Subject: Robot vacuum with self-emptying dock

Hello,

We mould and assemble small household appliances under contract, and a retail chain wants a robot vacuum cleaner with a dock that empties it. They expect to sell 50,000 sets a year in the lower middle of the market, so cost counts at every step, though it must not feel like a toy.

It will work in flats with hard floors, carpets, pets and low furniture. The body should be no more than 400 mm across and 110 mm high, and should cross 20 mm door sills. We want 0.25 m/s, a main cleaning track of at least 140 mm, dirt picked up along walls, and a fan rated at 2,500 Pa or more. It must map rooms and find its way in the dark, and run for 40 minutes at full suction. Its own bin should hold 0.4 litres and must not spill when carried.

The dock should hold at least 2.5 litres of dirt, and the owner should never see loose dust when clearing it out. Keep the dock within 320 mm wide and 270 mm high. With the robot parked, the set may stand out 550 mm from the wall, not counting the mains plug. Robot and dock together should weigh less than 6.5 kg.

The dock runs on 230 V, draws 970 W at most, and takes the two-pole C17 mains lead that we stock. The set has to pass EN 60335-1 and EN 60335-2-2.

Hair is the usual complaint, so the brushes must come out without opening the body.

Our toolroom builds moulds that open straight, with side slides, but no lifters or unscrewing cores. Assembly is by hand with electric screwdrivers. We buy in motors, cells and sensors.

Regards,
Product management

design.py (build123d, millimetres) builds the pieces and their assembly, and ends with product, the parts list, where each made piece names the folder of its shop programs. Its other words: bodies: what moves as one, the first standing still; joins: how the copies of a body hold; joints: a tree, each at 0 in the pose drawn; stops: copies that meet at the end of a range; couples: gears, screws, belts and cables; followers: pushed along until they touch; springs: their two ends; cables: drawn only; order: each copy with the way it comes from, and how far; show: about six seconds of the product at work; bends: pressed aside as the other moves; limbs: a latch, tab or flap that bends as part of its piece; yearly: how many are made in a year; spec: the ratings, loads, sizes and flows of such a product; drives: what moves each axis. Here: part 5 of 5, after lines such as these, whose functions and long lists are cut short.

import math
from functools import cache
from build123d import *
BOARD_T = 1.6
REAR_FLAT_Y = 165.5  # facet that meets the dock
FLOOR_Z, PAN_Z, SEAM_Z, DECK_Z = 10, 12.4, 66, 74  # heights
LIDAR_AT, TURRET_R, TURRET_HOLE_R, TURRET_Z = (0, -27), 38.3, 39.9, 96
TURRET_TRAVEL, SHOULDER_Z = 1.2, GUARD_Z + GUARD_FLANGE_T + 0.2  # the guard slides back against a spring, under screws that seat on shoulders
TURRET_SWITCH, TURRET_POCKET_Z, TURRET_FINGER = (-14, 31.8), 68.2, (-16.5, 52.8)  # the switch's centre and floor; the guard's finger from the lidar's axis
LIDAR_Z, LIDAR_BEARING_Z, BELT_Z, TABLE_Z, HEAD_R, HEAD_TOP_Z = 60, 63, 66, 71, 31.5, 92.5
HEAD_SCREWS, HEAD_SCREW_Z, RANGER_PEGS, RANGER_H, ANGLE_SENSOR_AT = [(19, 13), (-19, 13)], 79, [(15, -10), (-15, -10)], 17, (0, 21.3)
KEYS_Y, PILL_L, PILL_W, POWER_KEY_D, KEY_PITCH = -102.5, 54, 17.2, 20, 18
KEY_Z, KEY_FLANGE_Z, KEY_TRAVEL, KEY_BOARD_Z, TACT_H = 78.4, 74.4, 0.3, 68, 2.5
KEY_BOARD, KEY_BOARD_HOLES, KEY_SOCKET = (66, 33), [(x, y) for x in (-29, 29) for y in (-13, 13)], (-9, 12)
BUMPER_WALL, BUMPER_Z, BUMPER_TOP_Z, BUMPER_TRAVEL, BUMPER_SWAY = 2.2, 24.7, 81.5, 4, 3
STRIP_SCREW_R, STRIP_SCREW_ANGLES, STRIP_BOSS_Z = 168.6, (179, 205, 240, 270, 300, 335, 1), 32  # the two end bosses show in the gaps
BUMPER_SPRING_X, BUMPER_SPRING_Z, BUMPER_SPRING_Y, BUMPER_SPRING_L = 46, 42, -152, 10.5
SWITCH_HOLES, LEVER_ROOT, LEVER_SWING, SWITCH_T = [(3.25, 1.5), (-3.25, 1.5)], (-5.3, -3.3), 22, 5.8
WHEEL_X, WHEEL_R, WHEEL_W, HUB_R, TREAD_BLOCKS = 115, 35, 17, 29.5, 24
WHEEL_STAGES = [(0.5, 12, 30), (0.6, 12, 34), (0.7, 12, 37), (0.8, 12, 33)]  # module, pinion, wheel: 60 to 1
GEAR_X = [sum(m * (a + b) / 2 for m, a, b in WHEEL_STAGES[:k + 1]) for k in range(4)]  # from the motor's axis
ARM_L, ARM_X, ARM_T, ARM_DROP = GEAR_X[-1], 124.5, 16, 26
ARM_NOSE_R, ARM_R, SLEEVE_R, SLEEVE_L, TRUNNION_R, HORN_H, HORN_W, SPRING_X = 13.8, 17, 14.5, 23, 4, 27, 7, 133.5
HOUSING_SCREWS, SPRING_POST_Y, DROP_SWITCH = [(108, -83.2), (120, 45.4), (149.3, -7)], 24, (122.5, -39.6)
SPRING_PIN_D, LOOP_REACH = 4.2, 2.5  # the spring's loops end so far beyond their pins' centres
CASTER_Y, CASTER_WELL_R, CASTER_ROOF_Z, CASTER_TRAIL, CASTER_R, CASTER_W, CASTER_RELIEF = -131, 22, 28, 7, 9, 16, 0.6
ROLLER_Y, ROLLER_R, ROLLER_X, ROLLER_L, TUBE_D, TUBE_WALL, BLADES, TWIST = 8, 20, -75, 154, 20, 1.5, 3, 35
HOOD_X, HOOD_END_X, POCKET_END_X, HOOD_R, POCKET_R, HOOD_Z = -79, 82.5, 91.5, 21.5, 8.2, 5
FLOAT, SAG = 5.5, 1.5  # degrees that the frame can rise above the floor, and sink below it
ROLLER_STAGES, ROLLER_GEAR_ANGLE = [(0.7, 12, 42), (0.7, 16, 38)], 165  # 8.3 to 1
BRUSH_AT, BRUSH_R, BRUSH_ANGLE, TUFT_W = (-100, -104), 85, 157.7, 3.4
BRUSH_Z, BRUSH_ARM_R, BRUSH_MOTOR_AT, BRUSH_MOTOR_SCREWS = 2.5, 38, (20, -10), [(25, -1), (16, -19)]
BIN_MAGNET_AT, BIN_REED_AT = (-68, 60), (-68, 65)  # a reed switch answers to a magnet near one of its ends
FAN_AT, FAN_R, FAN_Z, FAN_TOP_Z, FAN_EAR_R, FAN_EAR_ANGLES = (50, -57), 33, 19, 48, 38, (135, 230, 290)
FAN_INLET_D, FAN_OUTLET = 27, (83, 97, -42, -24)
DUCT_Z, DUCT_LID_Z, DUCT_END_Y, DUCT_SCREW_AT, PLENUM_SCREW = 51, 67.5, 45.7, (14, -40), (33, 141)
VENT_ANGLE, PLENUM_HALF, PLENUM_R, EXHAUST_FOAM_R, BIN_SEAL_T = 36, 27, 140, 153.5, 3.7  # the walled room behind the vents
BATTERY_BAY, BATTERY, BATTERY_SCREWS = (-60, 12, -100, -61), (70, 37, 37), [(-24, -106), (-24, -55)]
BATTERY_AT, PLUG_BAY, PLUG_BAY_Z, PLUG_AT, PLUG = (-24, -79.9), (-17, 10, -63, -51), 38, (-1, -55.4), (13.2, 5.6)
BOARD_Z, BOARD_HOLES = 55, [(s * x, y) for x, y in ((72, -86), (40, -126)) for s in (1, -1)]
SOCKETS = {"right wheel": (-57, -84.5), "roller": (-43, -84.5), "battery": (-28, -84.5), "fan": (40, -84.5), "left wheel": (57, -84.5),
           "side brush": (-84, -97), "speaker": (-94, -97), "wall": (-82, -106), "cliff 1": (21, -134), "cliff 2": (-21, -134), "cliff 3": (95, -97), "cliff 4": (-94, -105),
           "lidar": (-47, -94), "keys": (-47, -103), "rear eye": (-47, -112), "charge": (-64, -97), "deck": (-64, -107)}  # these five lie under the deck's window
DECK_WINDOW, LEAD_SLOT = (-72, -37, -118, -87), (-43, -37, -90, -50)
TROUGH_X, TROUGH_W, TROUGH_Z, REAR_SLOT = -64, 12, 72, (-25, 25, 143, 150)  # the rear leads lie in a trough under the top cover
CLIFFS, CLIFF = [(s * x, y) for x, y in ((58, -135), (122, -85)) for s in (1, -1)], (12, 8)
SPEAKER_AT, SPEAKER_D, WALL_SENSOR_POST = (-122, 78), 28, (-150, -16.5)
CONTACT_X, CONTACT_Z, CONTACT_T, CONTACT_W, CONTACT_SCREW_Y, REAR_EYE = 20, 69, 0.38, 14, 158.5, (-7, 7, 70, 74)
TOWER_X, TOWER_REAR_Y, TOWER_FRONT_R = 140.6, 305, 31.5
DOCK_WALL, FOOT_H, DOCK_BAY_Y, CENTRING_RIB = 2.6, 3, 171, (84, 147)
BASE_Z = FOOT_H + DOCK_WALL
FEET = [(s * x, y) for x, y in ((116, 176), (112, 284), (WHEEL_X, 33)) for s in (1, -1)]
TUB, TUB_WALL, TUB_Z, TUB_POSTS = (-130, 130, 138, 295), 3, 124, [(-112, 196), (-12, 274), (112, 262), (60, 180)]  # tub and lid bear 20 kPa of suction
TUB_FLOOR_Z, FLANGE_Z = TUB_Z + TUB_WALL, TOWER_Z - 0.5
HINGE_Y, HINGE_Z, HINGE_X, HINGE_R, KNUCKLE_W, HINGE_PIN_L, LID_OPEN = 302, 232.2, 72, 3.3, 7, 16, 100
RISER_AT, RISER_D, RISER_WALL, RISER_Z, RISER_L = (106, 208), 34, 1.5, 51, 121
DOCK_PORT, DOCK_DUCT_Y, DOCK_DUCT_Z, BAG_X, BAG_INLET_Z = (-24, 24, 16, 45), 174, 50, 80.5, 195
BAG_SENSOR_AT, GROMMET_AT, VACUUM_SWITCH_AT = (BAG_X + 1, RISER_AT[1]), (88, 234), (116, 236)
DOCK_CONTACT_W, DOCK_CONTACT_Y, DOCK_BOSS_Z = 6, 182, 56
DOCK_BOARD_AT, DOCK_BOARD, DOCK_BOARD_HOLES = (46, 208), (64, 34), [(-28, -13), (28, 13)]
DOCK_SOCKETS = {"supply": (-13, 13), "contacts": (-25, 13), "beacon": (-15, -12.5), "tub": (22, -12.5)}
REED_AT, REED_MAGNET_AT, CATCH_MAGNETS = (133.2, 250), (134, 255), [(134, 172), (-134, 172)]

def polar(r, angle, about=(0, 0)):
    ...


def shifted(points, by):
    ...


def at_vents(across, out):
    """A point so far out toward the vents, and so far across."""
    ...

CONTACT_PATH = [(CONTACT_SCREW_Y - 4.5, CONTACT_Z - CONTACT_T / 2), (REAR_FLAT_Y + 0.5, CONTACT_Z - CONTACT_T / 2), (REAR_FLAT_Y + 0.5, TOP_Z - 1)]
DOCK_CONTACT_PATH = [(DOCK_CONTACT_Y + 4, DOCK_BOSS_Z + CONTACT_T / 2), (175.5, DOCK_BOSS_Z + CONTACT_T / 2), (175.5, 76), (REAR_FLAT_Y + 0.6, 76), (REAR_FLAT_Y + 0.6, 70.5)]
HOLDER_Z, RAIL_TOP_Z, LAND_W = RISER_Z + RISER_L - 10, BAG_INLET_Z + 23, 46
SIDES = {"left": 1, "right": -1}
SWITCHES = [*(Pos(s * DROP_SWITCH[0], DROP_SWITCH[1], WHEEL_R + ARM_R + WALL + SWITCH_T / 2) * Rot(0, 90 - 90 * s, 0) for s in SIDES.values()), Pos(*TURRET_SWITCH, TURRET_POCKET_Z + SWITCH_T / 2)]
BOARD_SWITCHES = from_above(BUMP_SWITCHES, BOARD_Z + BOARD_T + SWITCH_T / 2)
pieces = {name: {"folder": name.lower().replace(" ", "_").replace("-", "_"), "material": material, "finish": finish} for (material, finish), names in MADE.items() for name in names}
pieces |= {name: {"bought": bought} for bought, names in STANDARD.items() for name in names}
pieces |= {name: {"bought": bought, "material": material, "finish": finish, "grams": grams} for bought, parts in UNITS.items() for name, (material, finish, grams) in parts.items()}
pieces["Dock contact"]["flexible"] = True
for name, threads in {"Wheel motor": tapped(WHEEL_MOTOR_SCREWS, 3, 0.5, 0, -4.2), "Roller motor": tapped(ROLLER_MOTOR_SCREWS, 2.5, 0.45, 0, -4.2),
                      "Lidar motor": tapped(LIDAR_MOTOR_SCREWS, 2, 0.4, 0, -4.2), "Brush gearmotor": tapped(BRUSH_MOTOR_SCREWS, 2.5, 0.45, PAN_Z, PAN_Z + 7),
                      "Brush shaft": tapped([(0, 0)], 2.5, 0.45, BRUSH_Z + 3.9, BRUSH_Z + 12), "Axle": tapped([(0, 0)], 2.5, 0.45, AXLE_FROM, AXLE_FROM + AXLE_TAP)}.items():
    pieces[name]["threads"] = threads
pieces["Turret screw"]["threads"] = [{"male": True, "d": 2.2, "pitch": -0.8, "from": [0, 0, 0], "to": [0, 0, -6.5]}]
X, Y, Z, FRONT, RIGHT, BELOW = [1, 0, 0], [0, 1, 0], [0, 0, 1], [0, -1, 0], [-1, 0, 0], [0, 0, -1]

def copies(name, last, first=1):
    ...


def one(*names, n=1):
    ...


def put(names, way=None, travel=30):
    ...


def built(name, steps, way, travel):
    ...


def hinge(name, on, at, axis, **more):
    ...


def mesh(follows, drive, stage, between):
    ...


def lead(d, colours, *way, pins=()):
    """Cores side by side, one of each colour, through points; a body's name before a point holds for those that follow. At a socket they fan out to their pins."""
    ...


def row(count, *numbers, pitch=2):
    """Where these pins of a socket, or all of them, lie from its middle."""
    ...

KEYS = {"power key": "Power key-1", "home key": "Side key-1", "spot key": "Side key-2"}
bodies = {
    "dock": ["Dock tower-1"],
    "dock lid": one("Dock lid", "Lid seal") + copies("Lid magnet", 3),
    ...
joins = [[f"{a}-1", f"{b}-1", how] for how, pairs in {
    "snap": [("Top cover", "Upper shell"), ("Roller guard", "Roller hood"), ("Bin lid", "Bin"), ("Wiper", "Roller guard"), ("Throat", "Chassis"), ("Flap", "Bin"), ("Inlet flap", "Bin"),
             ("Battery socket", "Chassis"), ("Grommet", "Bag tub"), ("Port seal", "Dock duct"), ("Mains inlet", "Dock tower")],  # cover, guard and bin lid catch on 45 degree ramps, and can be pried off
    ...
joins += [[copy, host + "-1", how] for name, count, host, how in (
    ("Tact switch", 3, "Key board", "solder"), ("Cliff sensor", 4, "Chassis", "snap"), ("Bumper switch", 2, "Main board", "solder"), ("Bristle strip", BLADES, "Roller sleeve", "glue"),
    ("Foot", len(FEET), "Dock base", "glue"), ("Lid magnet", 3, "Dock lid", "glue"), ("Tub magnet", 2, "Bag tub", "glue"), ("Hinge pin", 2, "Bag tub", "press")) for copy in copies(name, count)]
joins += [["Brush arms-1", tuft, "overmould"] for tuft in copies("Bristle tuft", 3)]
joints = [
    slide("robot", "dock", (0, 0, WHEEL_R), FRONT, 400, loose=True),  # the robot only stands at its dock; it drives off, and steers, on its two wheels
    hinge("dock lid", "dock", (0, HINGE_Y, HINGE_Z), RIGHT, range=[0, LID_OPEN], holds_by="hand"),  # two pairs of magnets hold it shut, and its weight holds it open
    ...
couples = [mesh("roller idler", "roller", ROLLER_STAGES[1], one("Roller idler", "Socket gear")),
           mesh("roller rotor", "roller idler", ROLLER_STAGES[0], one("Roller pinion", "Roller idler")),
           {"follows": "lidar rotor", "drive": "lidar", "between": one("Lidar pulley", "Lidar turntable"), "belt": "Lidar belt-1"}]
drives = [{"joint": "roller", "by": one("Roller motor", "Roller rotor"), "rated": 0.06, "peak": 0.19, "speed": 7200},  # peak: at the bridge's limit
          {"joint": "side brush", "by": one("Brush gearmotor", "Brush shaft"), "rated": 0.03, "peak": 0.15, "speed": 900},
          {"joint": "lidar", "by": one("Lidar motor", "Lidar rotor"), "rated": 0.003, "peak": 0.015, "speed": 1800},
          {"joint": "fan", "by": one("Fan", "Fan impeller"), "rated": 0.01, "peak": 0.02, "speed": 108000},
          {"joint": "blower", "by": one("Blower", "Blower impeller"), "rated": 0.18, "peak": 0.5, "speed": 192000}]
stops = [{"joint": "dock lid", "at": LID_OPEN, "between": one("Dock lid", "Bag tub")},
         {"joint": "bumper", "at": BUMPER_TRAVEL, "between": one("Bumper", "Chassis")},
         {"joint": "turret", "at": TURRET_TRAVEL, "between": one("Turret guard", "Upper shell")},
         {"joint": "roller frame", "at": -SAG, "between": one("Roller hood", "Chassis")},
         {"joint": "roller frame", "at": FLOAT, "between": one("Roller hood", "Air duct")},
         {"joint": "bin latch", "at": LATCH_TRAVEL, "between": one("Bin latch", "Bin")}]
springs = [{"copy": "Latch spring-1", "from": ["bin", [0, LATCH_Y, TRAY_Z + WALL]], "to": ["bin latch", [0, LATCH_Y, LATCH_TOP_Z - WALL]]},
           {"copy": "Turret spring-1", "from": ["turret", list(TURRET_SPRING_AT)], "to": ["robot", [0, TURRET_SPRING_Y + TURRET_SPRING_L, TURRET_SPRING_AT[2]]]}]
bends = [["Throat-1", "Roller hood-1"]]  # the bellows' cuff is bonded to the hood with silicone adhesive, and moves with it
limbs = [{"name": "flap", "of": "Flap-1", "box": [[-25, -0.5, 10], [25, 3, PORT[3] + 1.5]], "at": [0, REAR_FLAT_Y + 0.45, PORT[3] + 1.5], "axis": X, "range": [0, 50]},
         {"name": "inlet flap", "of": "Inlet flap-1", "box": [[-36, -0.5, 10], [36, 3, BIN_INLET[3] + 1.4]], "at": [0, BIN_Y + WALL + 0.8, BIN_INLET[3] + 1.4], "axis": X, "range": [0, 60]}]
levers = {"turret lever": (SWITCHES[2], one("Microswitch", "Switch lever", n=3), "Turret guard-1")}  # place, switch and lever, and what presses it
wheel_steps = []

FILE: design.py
for n, (side, s) in enumerate(SIDES.items(), 1):
    case, housing = one(f"{side.title()} arm case", f"{side.title()} wheel housing")
    plate, pins, bushes, outboard, inboard = f"Arm plate-{n}", copies("Gear pin", 3 * n, 3 * n - 2), copies("Axle bush", 2 * n, 2 * n - 1), [s, 0, 0], [-s, 0, 0]
    arm_screws, motor_screws = copies("Arm screw", 3 * n, 3 * n - 2), copies("Wheel motor screw", 2 * n, 2 * n - 1)
    train = [f"{side} {name}" for name in ("rotor", "first gear", "second gear", "third gear", "wheel")]
    gears = one("Wheel pinion", "First gear", "Second gear", "Third gear", "Axle gear", n=n)
    bodies |= {f"{side} arm": [plate, case, f"Wheel motor-{n}", *pins, *bushes, *arm_screws, *motor_screws], **{body: [gear] for body, gear in zip(train, gears)}}
    bodies[train[0]] += one("Wheel rotor", n=n)
    bodies[train[4]] += one("Axle", "Wheel hub", "Tyre", "Wheel screw", n=n)
    joins += [[copy, plate, "press"] for copy in pins + bushes] + [[*one(a, b, n=n), "press"] for a, b in (("Wheel pinion", "Wheel rotor"), ("Axle gear", "Axle"), ("Wheel hub", "Axle"), ("Tyre", "Wheel hub"))]
    joints += [hinge(f"{side} arm", "robot", (s * ARM_X, -ARM_L, WHEEL_R), RIGHT, range=[0, ARM_DROP], lifted=True)]
    joints += [hinge(body, f"{side} arm", (s * ARM_X, x - ARM_L, WHEEL_R), X) for body, x in zip(train, [0, *GEAR_X])]
    couples += [mesh(train[k], train[k + 1], WHEEL_STAGES[k], gears[k:k + 2]) for k in (3, 2, 1, 0)]
    drives += [{"joint": train[4], "by": one("Wheel motor", "Wheel rotor", n=n), "rated": 0.2, "peak": 0.9, "speed": 480}]
    stops += [{"joint": f"{side} arm", "at": ARM_DROP, "between": [case, housing]}]
    springs += [{"copy": f"Wheel spring-{n}", "from": [f"{side} arm", [s * SPRING_X, -ARM_L - LOOP_REACH, WHEEL_R + HORN_H]],
                 "to": ["robot", [s * SPRING_X, SPRING_POST_Y + LOOP_REACH, WHEEL_R + HORN_H]]},
                {"copy": f"Bumper spring-{n}", "from": ["robot", [s * BUMPER_SPRING_X, BUMPER_SPRING_Y, BUMPER_SPRING_Z]],
                 "to": ["bumper", [s * BUMPER_SPRING_X, BUMPER_SPRING_Y - BUMPER_SPRING_L, BUMPER_SPRING_Z]]}]
    levers |= {f"{side} drop lever": (SWITCHES[n - 1], one("Microswitch", "Switch lever", n=n), case),
               f"{side} bump lever": (BOARD_SWITCHES[n - 1], one("Bumper switch", "Bumper switch lever", n=n), "Bumper-1")}
    wheel_steps += [
        *built(f"{side} arm", [
            put(plate), put(bushes[0], inboard), put([bushes[1], *pins], outboard), put(one("Wheel motor", "Wheel rotor", n=n), inboard, 40), put(motor_screws, outboard),
            put(gears[0], outboard), put(gears[1], outboard), put(gears[3], outboard), put(gears[2], outboard),
            *built(f"{side} axle", [put(f"Axle-{n}"), put(gears[4], outboard)], outboard, 40), put(case, outboard), put(arm_screws, inboard, 45),
            *built(f"{side} wheel", [put(f"Wheel hub-{n}"), put(f"Tyre-{n}", inboard)], inboard, 45), put(f"Wheel screw-{n}", inboard)], Z, 80),
        put(housing, Z, 60), put(copies("Housing screw", 6)[n - 1::2], Z, 45), put(one("Microswitch", "Switch lever", n=n), Z), put(f"Switch screw-{n}", Z), put(f"Wheel spring-{n}", outboard, 10)]
followers = []
for lever, (at, switch, presser) in levers.items():  # each switch's own spring returns its lever
    bodies[lever] = switch[1:]
    joints += [hinge(lever, "robot", (at * Pos(*LEVER_ROOT)).position, [0, 0, round(at.z_axis.direction.Z)], range=[0, LEVER_SWING], holds_by=switch)]
    followers += [{"joint": lever, "between": [switch[1], presser], "toward": -1}]

roller_steps = [
    put("Roller hood-1"),
    *built("roller", [put("Roller tube-1"), put("Roller sleeve-1", X, 160), put("Drive plug-1", RIGHT), put("Idle plug-1", X),
                      *[put(f"Bristle strip-{k + 1}", [0, *polar(-1, ROLLER_GEAR_ANGLE + (k + 0.5) * 360 / BLADES + TWIST / 2)]) for k in range(BLADES)], put("Roller pin-1", X), put("Felt washer-1", X),
                      *built("bearing cap", [put("Bearing cap-1"), put(one("Roller bearing inner", "Roller bearing outer"), RIGHT)], X, 20)], BELOW, 50),
    *built("roller drive", [put("Roller gear case-1"), put(one("Socket bush", "Idler pin"), RIGHT), put(one("Roller motor", "Roller rotor"), X), put(copies("Roller motor screw", 2), RIGHT),
                            put("Socket gear-1", RIGHT), put("Roller pinion-1", RIGHT), put("Roller idler-1", RIGHT), put("Roller gear cover-1", RIGHT),
                            put(copies("Gear cover screw", 3), RIGHT)], RIGHT, 60),
    put(copies("Hood screw", 2), RIGHT), *built("roller guard", [put("Roller guard-1"), put("Wiper-1", BELOW)], BELOW, 30)]
lidar_steps = [
    put("Lidar base-1"), put(one("Slip ring", "Slip ring rotor"), Z), put("Angle sensor-1", Z), put(one("Lidar motor", "Lidar rotor"), BELOW), put(copies("Lidar motor screw", 2), Z),
    put("Lidar pulley-1", Z), put(one("Lidar bearing inner", "Lidar bearing outer"), Z), put("Lidar turntable-1", Z),
    {"put": ["Lidar belt-1"], "in_place": "wound"},  # stretched over the turntable
    put("Laser ranger-1", Z), put("Lidar cap-1", Z), put(copies("Lidar cap screw", 2), Z)]
turret_steps = [put(one("Microswitch", "Switch lever", n=3), Z), put("Switch screw-3", Z), put("Turret guard-1", Z, 40), put(copies("Turret screw", 3), Z), put("Turret spring-1", Z)]
shell_steps = [
    put("Upper shell-1"), *built("key board", [put("Key board-1"), *[put(one("Tact switch", "Tact button", n=n), Z) for n in (1, 2, 3)]], BELOW, 30), put(copies("Key board screw", 4), BELOW),
    put(copies("Charge contact", 2), BELOW), put(copies("Contact screw", 2), BELOW), put("Rear eye-1", Y), put("Bin switch-1", Z)]
tray_steps = [put("Filter tray-1"), put("Tray seal-1", BELOW), put("Latch spring-1", Z), put("Bin latch-1", Z), put("Latch cover-1", Z)]
bin_steps = [put("Bin-1"), put("Flap-1", Y), put("Inlet flap-1", Y), put("Inlet seal-1", FRONT), *built("tray", tray_steps, Z, 30), put(one("Filter", "Filter gasket"), Z), *built("bin lid", [put("Bin lid-1"), put(one("Bin magnet", "Lid gasket"), BELOW)], Z, 30)]
robot_steps = [
    put("Chassis-1"), put(copies("Cliff sensor", 4) + one("Speaker", "Exhaust foam"), Z, 70), put(one("Brush gearmotor", "Brush shaft"), Z, 70), put(copies("Gearmotor screw", 2), BELOW),
    *built("caster", [put("Caster fork-1"), put("Caster stem-1", Z), put("Caster roller-1", BELOW), put("Caster pin-1", X),
                      {"put": ["Caster ring-1"], "in_place": "opened"}], BELOW, 50), put("Battery socket-1", BELOW, 45),
    *built("roller frame", roller_steps, Z, 80), put(copies("Pivot cap", 2), Z, 60), put(copies("Pivot screw", 2), Z, 60), put("Throat-1", Y, 140),
    *wheel_steps, put("Wall sensor-1", Z, 45), put("Wall sensor screw-1", Z, 45),
    put(copies("Fan mount", 3), Z, 60), put(one("Fan", "Fan impeller"), Z, 60), put(copies("Fan screw", 3), Z, 60),
    *built("air duct", [put("Air duct-1"), put("Air duct lid-1", Z), put("Bin seal-1", Y), put("Fan gasket-1", BELOW)], Z, 30), put(copies("Duct screw", 3), Z),
    *built("main board", [put("Main board-1"), *[put(one("Bumper switch", "Bumper switch lever", n=n), Z) for n in (1, 2)]], Z, 30), put(copies("Board screw", 4), Z),
    *built("bin", bin_steps, Y, 130), *built("upper shell", shell_steps, Z, 50), put(copies("Shell screw", 8), BELOW, 70),
    *built("lidar", lidar_steps, Z, 50), put(copies("Lidar screw", 3), Z, 40), *turret_steps,
    *[put(cap, Z) for cap in KEYS.values()], put("Top cover-1", Z, 40),
    put(copies("Bumper spring", 2), FRONT), *built("bumper", [put("Bumper-1"), put("Bumper window-1", Y)], FRONT, 180), put("Bumper strip-1", BELOW), put(copies("Strip screw", len(STRIP_SCREW_ANGLES)), BELOW),
    put("Bottom cover-1", BELOW), put(copies("Bottom screw", 6), BELOW), *built("battery", [put("Battery-1"), put("Battery pad-1", FRONT)], BELOW, 50),
    put("Battery door-1", BELOW), put(copies("Door screw", 2), BELOW),
    *built("side brush", [put("Side brush-1"), put(copies("Bristle tuft", 3), Z), put("Brush arms-1", Z)], BELOW, 30), put("Brush screw-1", BELOW)]
dock_steps = [
    put("Dock base-1"), put(copies("Foot", len(FEET)), BELOW), put("Dock duct-1", Z, 130),
    *built("clean-out", [put("Clean-out cover-1"), put("Clean-out gasket-1", Z)], BELOW, 30), put(copies("Clean-out screw", 4), BELOW),
    put("Riser seal-1", Z), put("Blower foot-1", Z), put(one("Blower", "Blower impeller"), Z, 130),
    put("Blower seal-1", Z), put(one("Supply module", "Dock board"), Z, 130), put(copies("Supply screw", 2) + copies("Dock board screw", 2), Z, 130),
    put("Dock tower-1", Z, 200), put(copies("Base screw", 6), BELOW), put("Mains inlet-1", Y), put(one("Exhaust filter", "Exhaust gasket"), Y), put("Exhaust grille-1", Y), put(copies("Grille screw", 2), Y),
    put(one("Port seal", "Beacon"), FRONT, 50),
    {"put": copies("Dock contact", 2), "path": [[0, 0, 0.5], [0, 14, 0], [0, 0, 190]]}, put(copies("Dock contact screw", 2), Z, 190),
    *built("bag tub", [put("Bag tub-1"), put("Lid switch-1", BELOW, 120), put(copies("Tub magnet", 2), Z), put("Vacuum switch-1", BELOW), put("Grommet-1", Z, 120),
                       put("Riser-1", BELOW, 60), put("Bag holder-1", Z, 80), put("Bag sensor-1", Z, 80)], Z, 200),
    put(copies("Tub screw", 4), Z, 120), put("Motor filter-1", Z, 120), put("Intake cage-1", Z, 120),
    put(one("Dust bag", "Bag gasket"), Z, 120), *built("dock lid", [put("Dock lid-1"), put(one("Lid seal") + copies("Lid magnet", 3), BELOW)], Z, 30),
    *[{"put": [f"Hinge pin-{n}"], "path": [[(HINGE_PIN_L + 1) * s, 0, 0], [0, 0, -3], [0, 20, 0]]} for n, s in enumerate(SIDES.values(), 1)]]


def plug_in(socket, at=(0, 0), top=BOARD_Z + BOARD_T, sockets=SOCKETS):
    """The last stretch of a lead, straight down into its keyed socket."""
    return [(*shifted([sockets[socket]], at)[0], top + z) for z in (7, 0)]


def dock_plug(socket):
    return plug_in(socket, DOCK_BOARD_AT, DOCK_BOSS_Z + BOARD_T, DOCK_SOCKETS)


def mirrored(side, *points):
    return [(side * x, y, z) for x, y, z in points]


# Rails of the robot, on the main board
#   Pack, 14.4 V, 5 A fuse (protection board, thermistor): a MAX1873 charges it from the 19 V on the rear contacts, at 0.8 A up to 16.8 V, and takes at most 0.67 A of the dock's 1 A
#   14.4 V for the motors: through the main switch, a P-FET that the middle key closes and the controller holds. The robot is shipped, and stops when stuck or low, with it open
#   5 V, 2 A, for lidar, speaker and key lights, and 3.3 V, 2 A, for controller, mapping module and sensors: step-downs, fed from the main switch or straight from the contacts
# Each lead bears the name of its socket. The pack unplugs in its bay. Lidar, keys, rear eye, charge and deck are plugged from above, through the deck's window, before the top cover goes on
#   battery: two cores and two of the socket's 3 A contacts for each pole; each pair is crimped into one 5 A contact of the socket in the bay
#   left wheel, right wheel: motor on a DRV8870 bridge (2.2 A limit; shorted to brake); encoder and drop switch on timer and input pins
#   roller: motor on a DRV8870 bridge, whose shunt shows a jam.  side brush: motor on a low-side FET with a shunt and a resettable fuse.  fan: 14.4 V with PWM in and speed out
#   lidar: on a switched 5 V; motor on a low-side FET; ranger on the mapping module's serial port, through the slip ring; angle sensor on a timer
#   cliff 1 to 4, wall: converter inputs.  deck (bin and turret switches), keys, rear eye: input pins.  speaker and the eye's sender: low-side FETs.  The bumper switches stand on the board
#   There is no emergency stop: the middle key and the drop switches turn all bridges off
# Rails of the dock
#   230 V, 6.3 A fuse: from the inlet to the supply module, whose relay switches the blower (4.1 A, with its own cut-out and thermal fuse)
#   19 V, 1 A: from the module to the dock board; a FET passes it to the contacts once the robot loads them.  5 V, 0.1 A: beacon and the tub's three sensors
#   tub: lid switch, bag sensor and vacuum switch on input pins. The lead is coiled under the tub, and long enough to be plugged with the tub held well above the tower
POWER, PACK, MAINS, SWITCH = ("red", "black"), ("red", "white", "black"), ("brown", "blue"), ("white", "black")
SENSOR, SERIAL, RIBBON = ("red", "yellow", "black"), ("red", "yellow", "green", "black"), ("red", *["grey"] * 5)
INFRARED, DOUBLED_PACK = ("red", "yellow", "green", "white", "black"), ("red", "red", "white", "black", "black")
LIDAR_RUN = [(-15, -57, 56), (-26, -62.5, 57), (-37, -67, 61), (-40, -76, 68), (-40, -85, 72.5), (-44, -92, 71), *plug_in("lidar")]


def tub_run(across):
    """One of three leads that lie side by side in a coil under the tub."""
    coil = [(*polar(32 + across, 45 * k, (56, 248)), 106 - 2 * k) for k in range(15)]
    return [*coil, (66 - across, 208, 75), (68 - across, 199, 71), *dock_plug("tub")]


def trough_run(across, z, start=REAR_SLOT[2] - 50):
    """Along the trough, so far from its middle, to the deck's window."""
    return [(TROUGH_X + across, y, z) for y in (start - 3, start - 15, DECK_WINDOW[3] + 12, DECK_WINDOW[3])]


def rear_run(across, z):
    """From the rear slot down the trough's slanted leg, and on."""
    return [(REAR_SLOT[0] + 4, REAR_SLOT[2] - 7 - 1.4 * across, z), (TROUGH_X + across + 7, REAR_SLOT[2] - 43 - 0.4 * across, z), *trough_run(across, z)]


leads = [
    lead(1.3, PACK, (-13, BATTERY_AT[1] + BATTERY[1] / 2, 35), (-13, -57, 30.5), (-13, -55.6, 22), (-11.2, -55.4, 16.8), (-7, -55.4, 15), (-2.8, -55.4, 16.8), (*PLUG_AT, PLUG_BAY_Z - 16)),
    lead(1.3, DOUBLED_PACK, (*PLUG_AT, PLUG_BAY_Z + 7), (-1.5, -56.5, 52), (-7.5, -61.5, 55), (-19, -68, 58), (-25, -71.5, 64), (-27, -75.5, 69.5), (-28, -81.5, 69.3), *plug_in("battery"),
         pins=row(5, pitch=2.5)),
    lead(1.4, POWER, "roller frame", (-41, -28.5, 39), (-33, -31, 40), (-30, -40, 39.5), (-37, -50, 39),
         "robot", (-47, -55, 42), (-51.5, -56, 51), (-51, -63, 60), (-48, -73, 67), (-44, -81, 69), *plug_in("roller"), pins=row(2)),
    lead(1.2, SERIAL, (26.7, -80.3, 36), (21, -83, 41), (20, -79, 49), (21, -76.5, 58), (27, -79, 67), (36, -82, 69), *plug_in("fan"), pins=row(4, 1, 3, 4, 2)),
    lead(1.2, POWER, (*shifted([BRUSH_MOTOR_AT], BRUSH_AT)[0], PAN_Z + 32), (-82, -117, 49), (-89, -123, 54), (-90, -121, 63), (-87, -110, 70), (-84, -101, 69), *plug_in("side brush"), pins=row(2)),
    lead(0.8, SERIAL, (*LIDAR_AT, LIDAR_Z - 5), (-2, -31, 49), (-9, -44, 50), *LIDAR_RUN, pins=row(6, 1, 3, 5, 6, pitch=1.5)),
    lead(1, POWER, (-22.8, -44, 51), (-17, -47, 52), *LIDAR_RUN, pins=row(6, 1, 2, pitch=1.5)),
    lead(0.8, SENSOR, (*shifted([ANGLE_SENSOR_AT], LIDAR_AT)[0], LIDAR_Z - 1), (-3, -9, 53), (-12, -24, 51), (-14, -44, 53), *LIDAR_RUN, pins=row(6, 5, 4, 6, pitch=1.5)),
    lead(0.8, SERIAL, "lidar", (*LIDAR_AT, LIDAR_Z + 14), (0, -26, 79), (0, -28, 83), (0, -32, 84)),
    lead(0.7, RIBBON, (*shifted([KEY_SOCKET], (0, KEYS_Y))[0], KEY_BOARD_Z), (-8, -91, 64), (3, -96, 64), (13, -103, 64), (10, -113, 64), (-4, -114, 64), (-18, -107, 64), (-33, -103, 65),
         (-42, -103, 67), *plug_in("keys"), pins=row(6, pitch=1.25)),
    lead(0.9, SENSOR, (-150.5, -31, 48), (-150, -35, 55), (-147, -47, 58), (-140, -68, 58), (-122, -80, 59), (-108, -95, 63), (-96, -101, 70.5), (-85, -105, 69), *plug_in("wall"),
         pins=row(3)),
    lead(1, POWER, (*SPEAKER_AT, PAN_Z + 5), (-120, 76, 26), (-104, 62, 44), (-96, 40, 56), (-94, 0, 60), (-95, -45, 61), (-97, -70, 66), (-97, -86, 69), (-95, -94, 68), *plug_in("speaker"),
         pins=row(2, pitch=1.5)),
    lead(1.3, POWER[:1], (CONTACT_X, CONTACT_PATH[0][0], CONTACT_Z - 0.2), (19, 149, 70), (15, 144.5, 73.2), (4, 139, 73), (-14, 138.5, 73), *rear_run(0.5, 72.8), (-63.5, -94, 70),
         *plug_in("charge"), pins=row(2, 1, pitch=2.5)),
    lead(1.3, POWER[1:], (-CONTACT_X, CONTACT_PATH[0][0], CONTACT_Z - 0.2), (-19, 149, 70), (-18, 144, 73.2), *rear_run(-1, 72.8), (-65, -94, 70),
         *plug_in("charge"), pins=row(2, 2, pitch=2.5)),

    lead(0.8, INFRARED, (0, REAR_FLAT_Y - 9, 72), (0, 150, 72.4), (-3, 143, 74.4), (-11, 137, 74.6), *rear_run(3.5, 74.4), (-56, -100, 73), (-49, -110, 70), *plug_in("rear eye"), pins=row(5)),
    lead(0.9, SWITCH, (BIN_REED_AT[0], BIN_REED_AT[1] - 8, TROUGH_Z + 1.5), *trough_run(-4, TROUGH_Z + 1.5, 50), (-68, -98, 73), (-66.5, -105, 69), *plug_in("deck"), pins=row(3, 1, 3, pitch=1.5)),
    lead(0.9, SWITCH, (TURRET_SWITCH[0], TURRET_SWITCH[1] + 3.25, 72), (-17, 37.3, 73.3), (-26, 37.3, 74), (-55, 37.3, 74.6), (-63, 35, 75), *trough_run(-2, 75, 30), (-65, -98, 74), (-63, -105, 70),
         *plug_in("deck"), pins=row(3, 2, 3, pitch=1.5)),
    lead(2.2, MAINS, "dock", (86, TOWER_REAR_Y - 21.7, 42), (86, 278, 46), (83, 272, 54), (79, 262, 53), (78, 257, BASE_Z + 36)),
    lead(2.2, MAINS, "dock", (11, 258, 32), (-4, 257, 37), (-20, 250, 56), (-34.2, 244, 62)),
    lead(1.3, SENSOR, "dock", (20, 238, BASE_Z + 36), (21, 237, 55), (24, 233, 67), (29, 226, 70), *dock_plug("supply"), pins=row(3)),
    lead(1.3, POWER[:1], "dock", (CONTACT_X, DOCK_CONTACT_PATH[0][0], DOCK_BOSS_Z + 0.2), (20, 192, 59), (18, 203, 68), (20, 215, 70), *dock_plug("contacts"), pins=row(2, 1)),
    lead(1.3, POWER[1:], "dock", (-CONTACT_X, DOCK_CONTACT_PATH[0][0], DOCK_BOSS_Z + 0.2), (-20, 192, 59), (-6, 203, 68), (12, 215, 70), *dock_plug("contacts"), pins=row(2, 2)),
    lead(0.9, INFRARED, "dock", (0, DOCK_BAY_Y + 9, 72), (4, 187, 73), (16, 192, 73), (26, 195, 70), *dock_plug("beacon"), pins=row(5)),
    lead(0.9, SWITCH, "dock", (*REED_AT, FLANGE_Z - TUB_WALL - 3.5), (133.4, 248, 215), (133.2, 242, 170), (133, 240, 128), (130, 240, 110), (118, 240, 104), (104, 240, 104), *tub_run(3),
         pins=row(5, 2, 5)),
    lead(0.9, SENSOR, "dock", (*BAG_SENSOR_AT, HOLDER_Z - 1), (82, 212, 152), (86, 228, 146), (*GROMMET_AT, TUB_FLOOR_Z + 11), (*GROMMET_AT, TUB_FLOOR_Z + 3), (*GROMMET_AT, TUB_Z - 4),
         (86, 237, 110), *tub_run(-3), pins=row(5, 1, 3, 5)),
    lead(0.9, SWITCH, "dock", (*VACUUM_SWITCH_AT, TUB_Z - 12), (113, 236, 107), (98, 236, 106), *tub_run(0), pins=row(5, 4, 5)),
]
for n, (side, s) in enumerate(SIDES.items(), 1):
    wheel_run = [*mirrored(s, (76, -79, 65), (63, -83.5, 66.5)), *plug_in(f"{side} wheel")]
    leads += [
        lead(1.1, POWER + SENSOR, f"{side} arm", *mirrored(s, (91.4, -ARM_L, 46.9), (91, -61, 54)), "robot", *mirrored(s, (86, -70, 63)), *wheel_run, pins=row(6, 1, 2, 3, 4, 6)),
        lead(0.9, SWITCH, *mirrored(s, (DROP_SWITCH[0] - 6.4, DROP_SWITCH[1], 57), (110, -41, 58), (104, -54, 62), (93, -68, 66)), *wheel_run, pins=row(6, 5, 6)),
        lead(0.9, SENSOR, (*CLIFFS[n - 1], PAN_Z + 10), *mirrored(s, (53, -135, 33), (36, -136.5, 46), (23, -141, 51), (20, -143.5, 57), (20, -142, 65), (21, -137, 67.5)), *plug_in(f"cliff {n}"),
             pins=row(3)),
        lead(0.9, SENSOR, (*CLIFFS[n + 1], PAN_Z + 10), *mirrored(s, (121, -87, 30), (113, -96, 48), (107, -100, 60), (100, -100, 68)), *plug_in(f"cliff {n + 2}"), pins=row(3))]
cables = [core for cores in leads for core in cores]


def driving(to):
    return {"robot": to, "left wheel": round(math.degrees(to / WHEEL_R)), "right wheel": round(math.degrees(to / WHEEL_R)), "caster roller": round(math.degrees(to / CASTER_R))}


def sweeping(turns):
    return {"side brush": 360 * turns, "roller": 720 * turns, "lidar": 360 * turns, "fan": 1080 * turns}


product = {
    "name": "Lidar robot vacuum with self-emptying dock",
    "yearly": 50000,
    "pieces": pieces, "bodies": bodies, "joins": joins, "joints": joints, "couples": couples, "drives": drives,
    "stops": stops, "springs": springs, "bends": bends, "limbs": limbs, "followers": followers, "cables": cables,
    "order": [*dock_steps, *built("robot", robot_steps, FRONT, 160)],
    "spec": {
        "grams": 5700,
        "volts": 230, "watts": 970,
        "flows": [{"of": "air", "in": [0, ROLLER_Y + 14, HOOD_Z + 2], "out": [*FAN_AT, FAN_TOP_Z + 1], "open": {"inlet flap": 60}},
                  {"of": "air", "in": [sum(FAN_OUTLET[:2]) / 2, sum(FAN_OUTLET[2:]) / 2, DUCT_Z + 4], "out": [*at_vents(0, PLENUM_R + 6), 30], "bore": 12},
                  {"of": "air", "in": [0, DOCK_BAY_Y, 30], "out": [*RISER_AT, BAG_INLET_Z], "bore": 25}],
    },
    "show": [{"move": {"power key": KEY_TRAVEL, "inlet flap": 60}, "seconds": 0.2},
             {"move": {"power key": 0, **driving(320), **sweeping(3)}, "seconds": 2, "steady": True},
             {"move": {"bumper": BUMPER_TRAVEL - 0.2, "turret": TURRET_TRAVEL - 0.1, "roller frame": FLOAT - 0.5}, "seconds": 0.3},
             {"move": {"bumper": 0, "turret": 0, "roller frame": 0, "caster": 180}, "seconds": 0.3},
             {"move": {**driving(0), **sweeping(6), "caster roller": round(math.degrees(640 / CASTER_R))}, "seconds": 2, "steady": True},
             {"move": {"blower": 2160, "flap": 45}, "seconds": 0.7},
             {"move": {"flap": 0, "inlet flap": 0, "dock lid": LID_OPEN - 5}, "seconds": 0.9}],
}
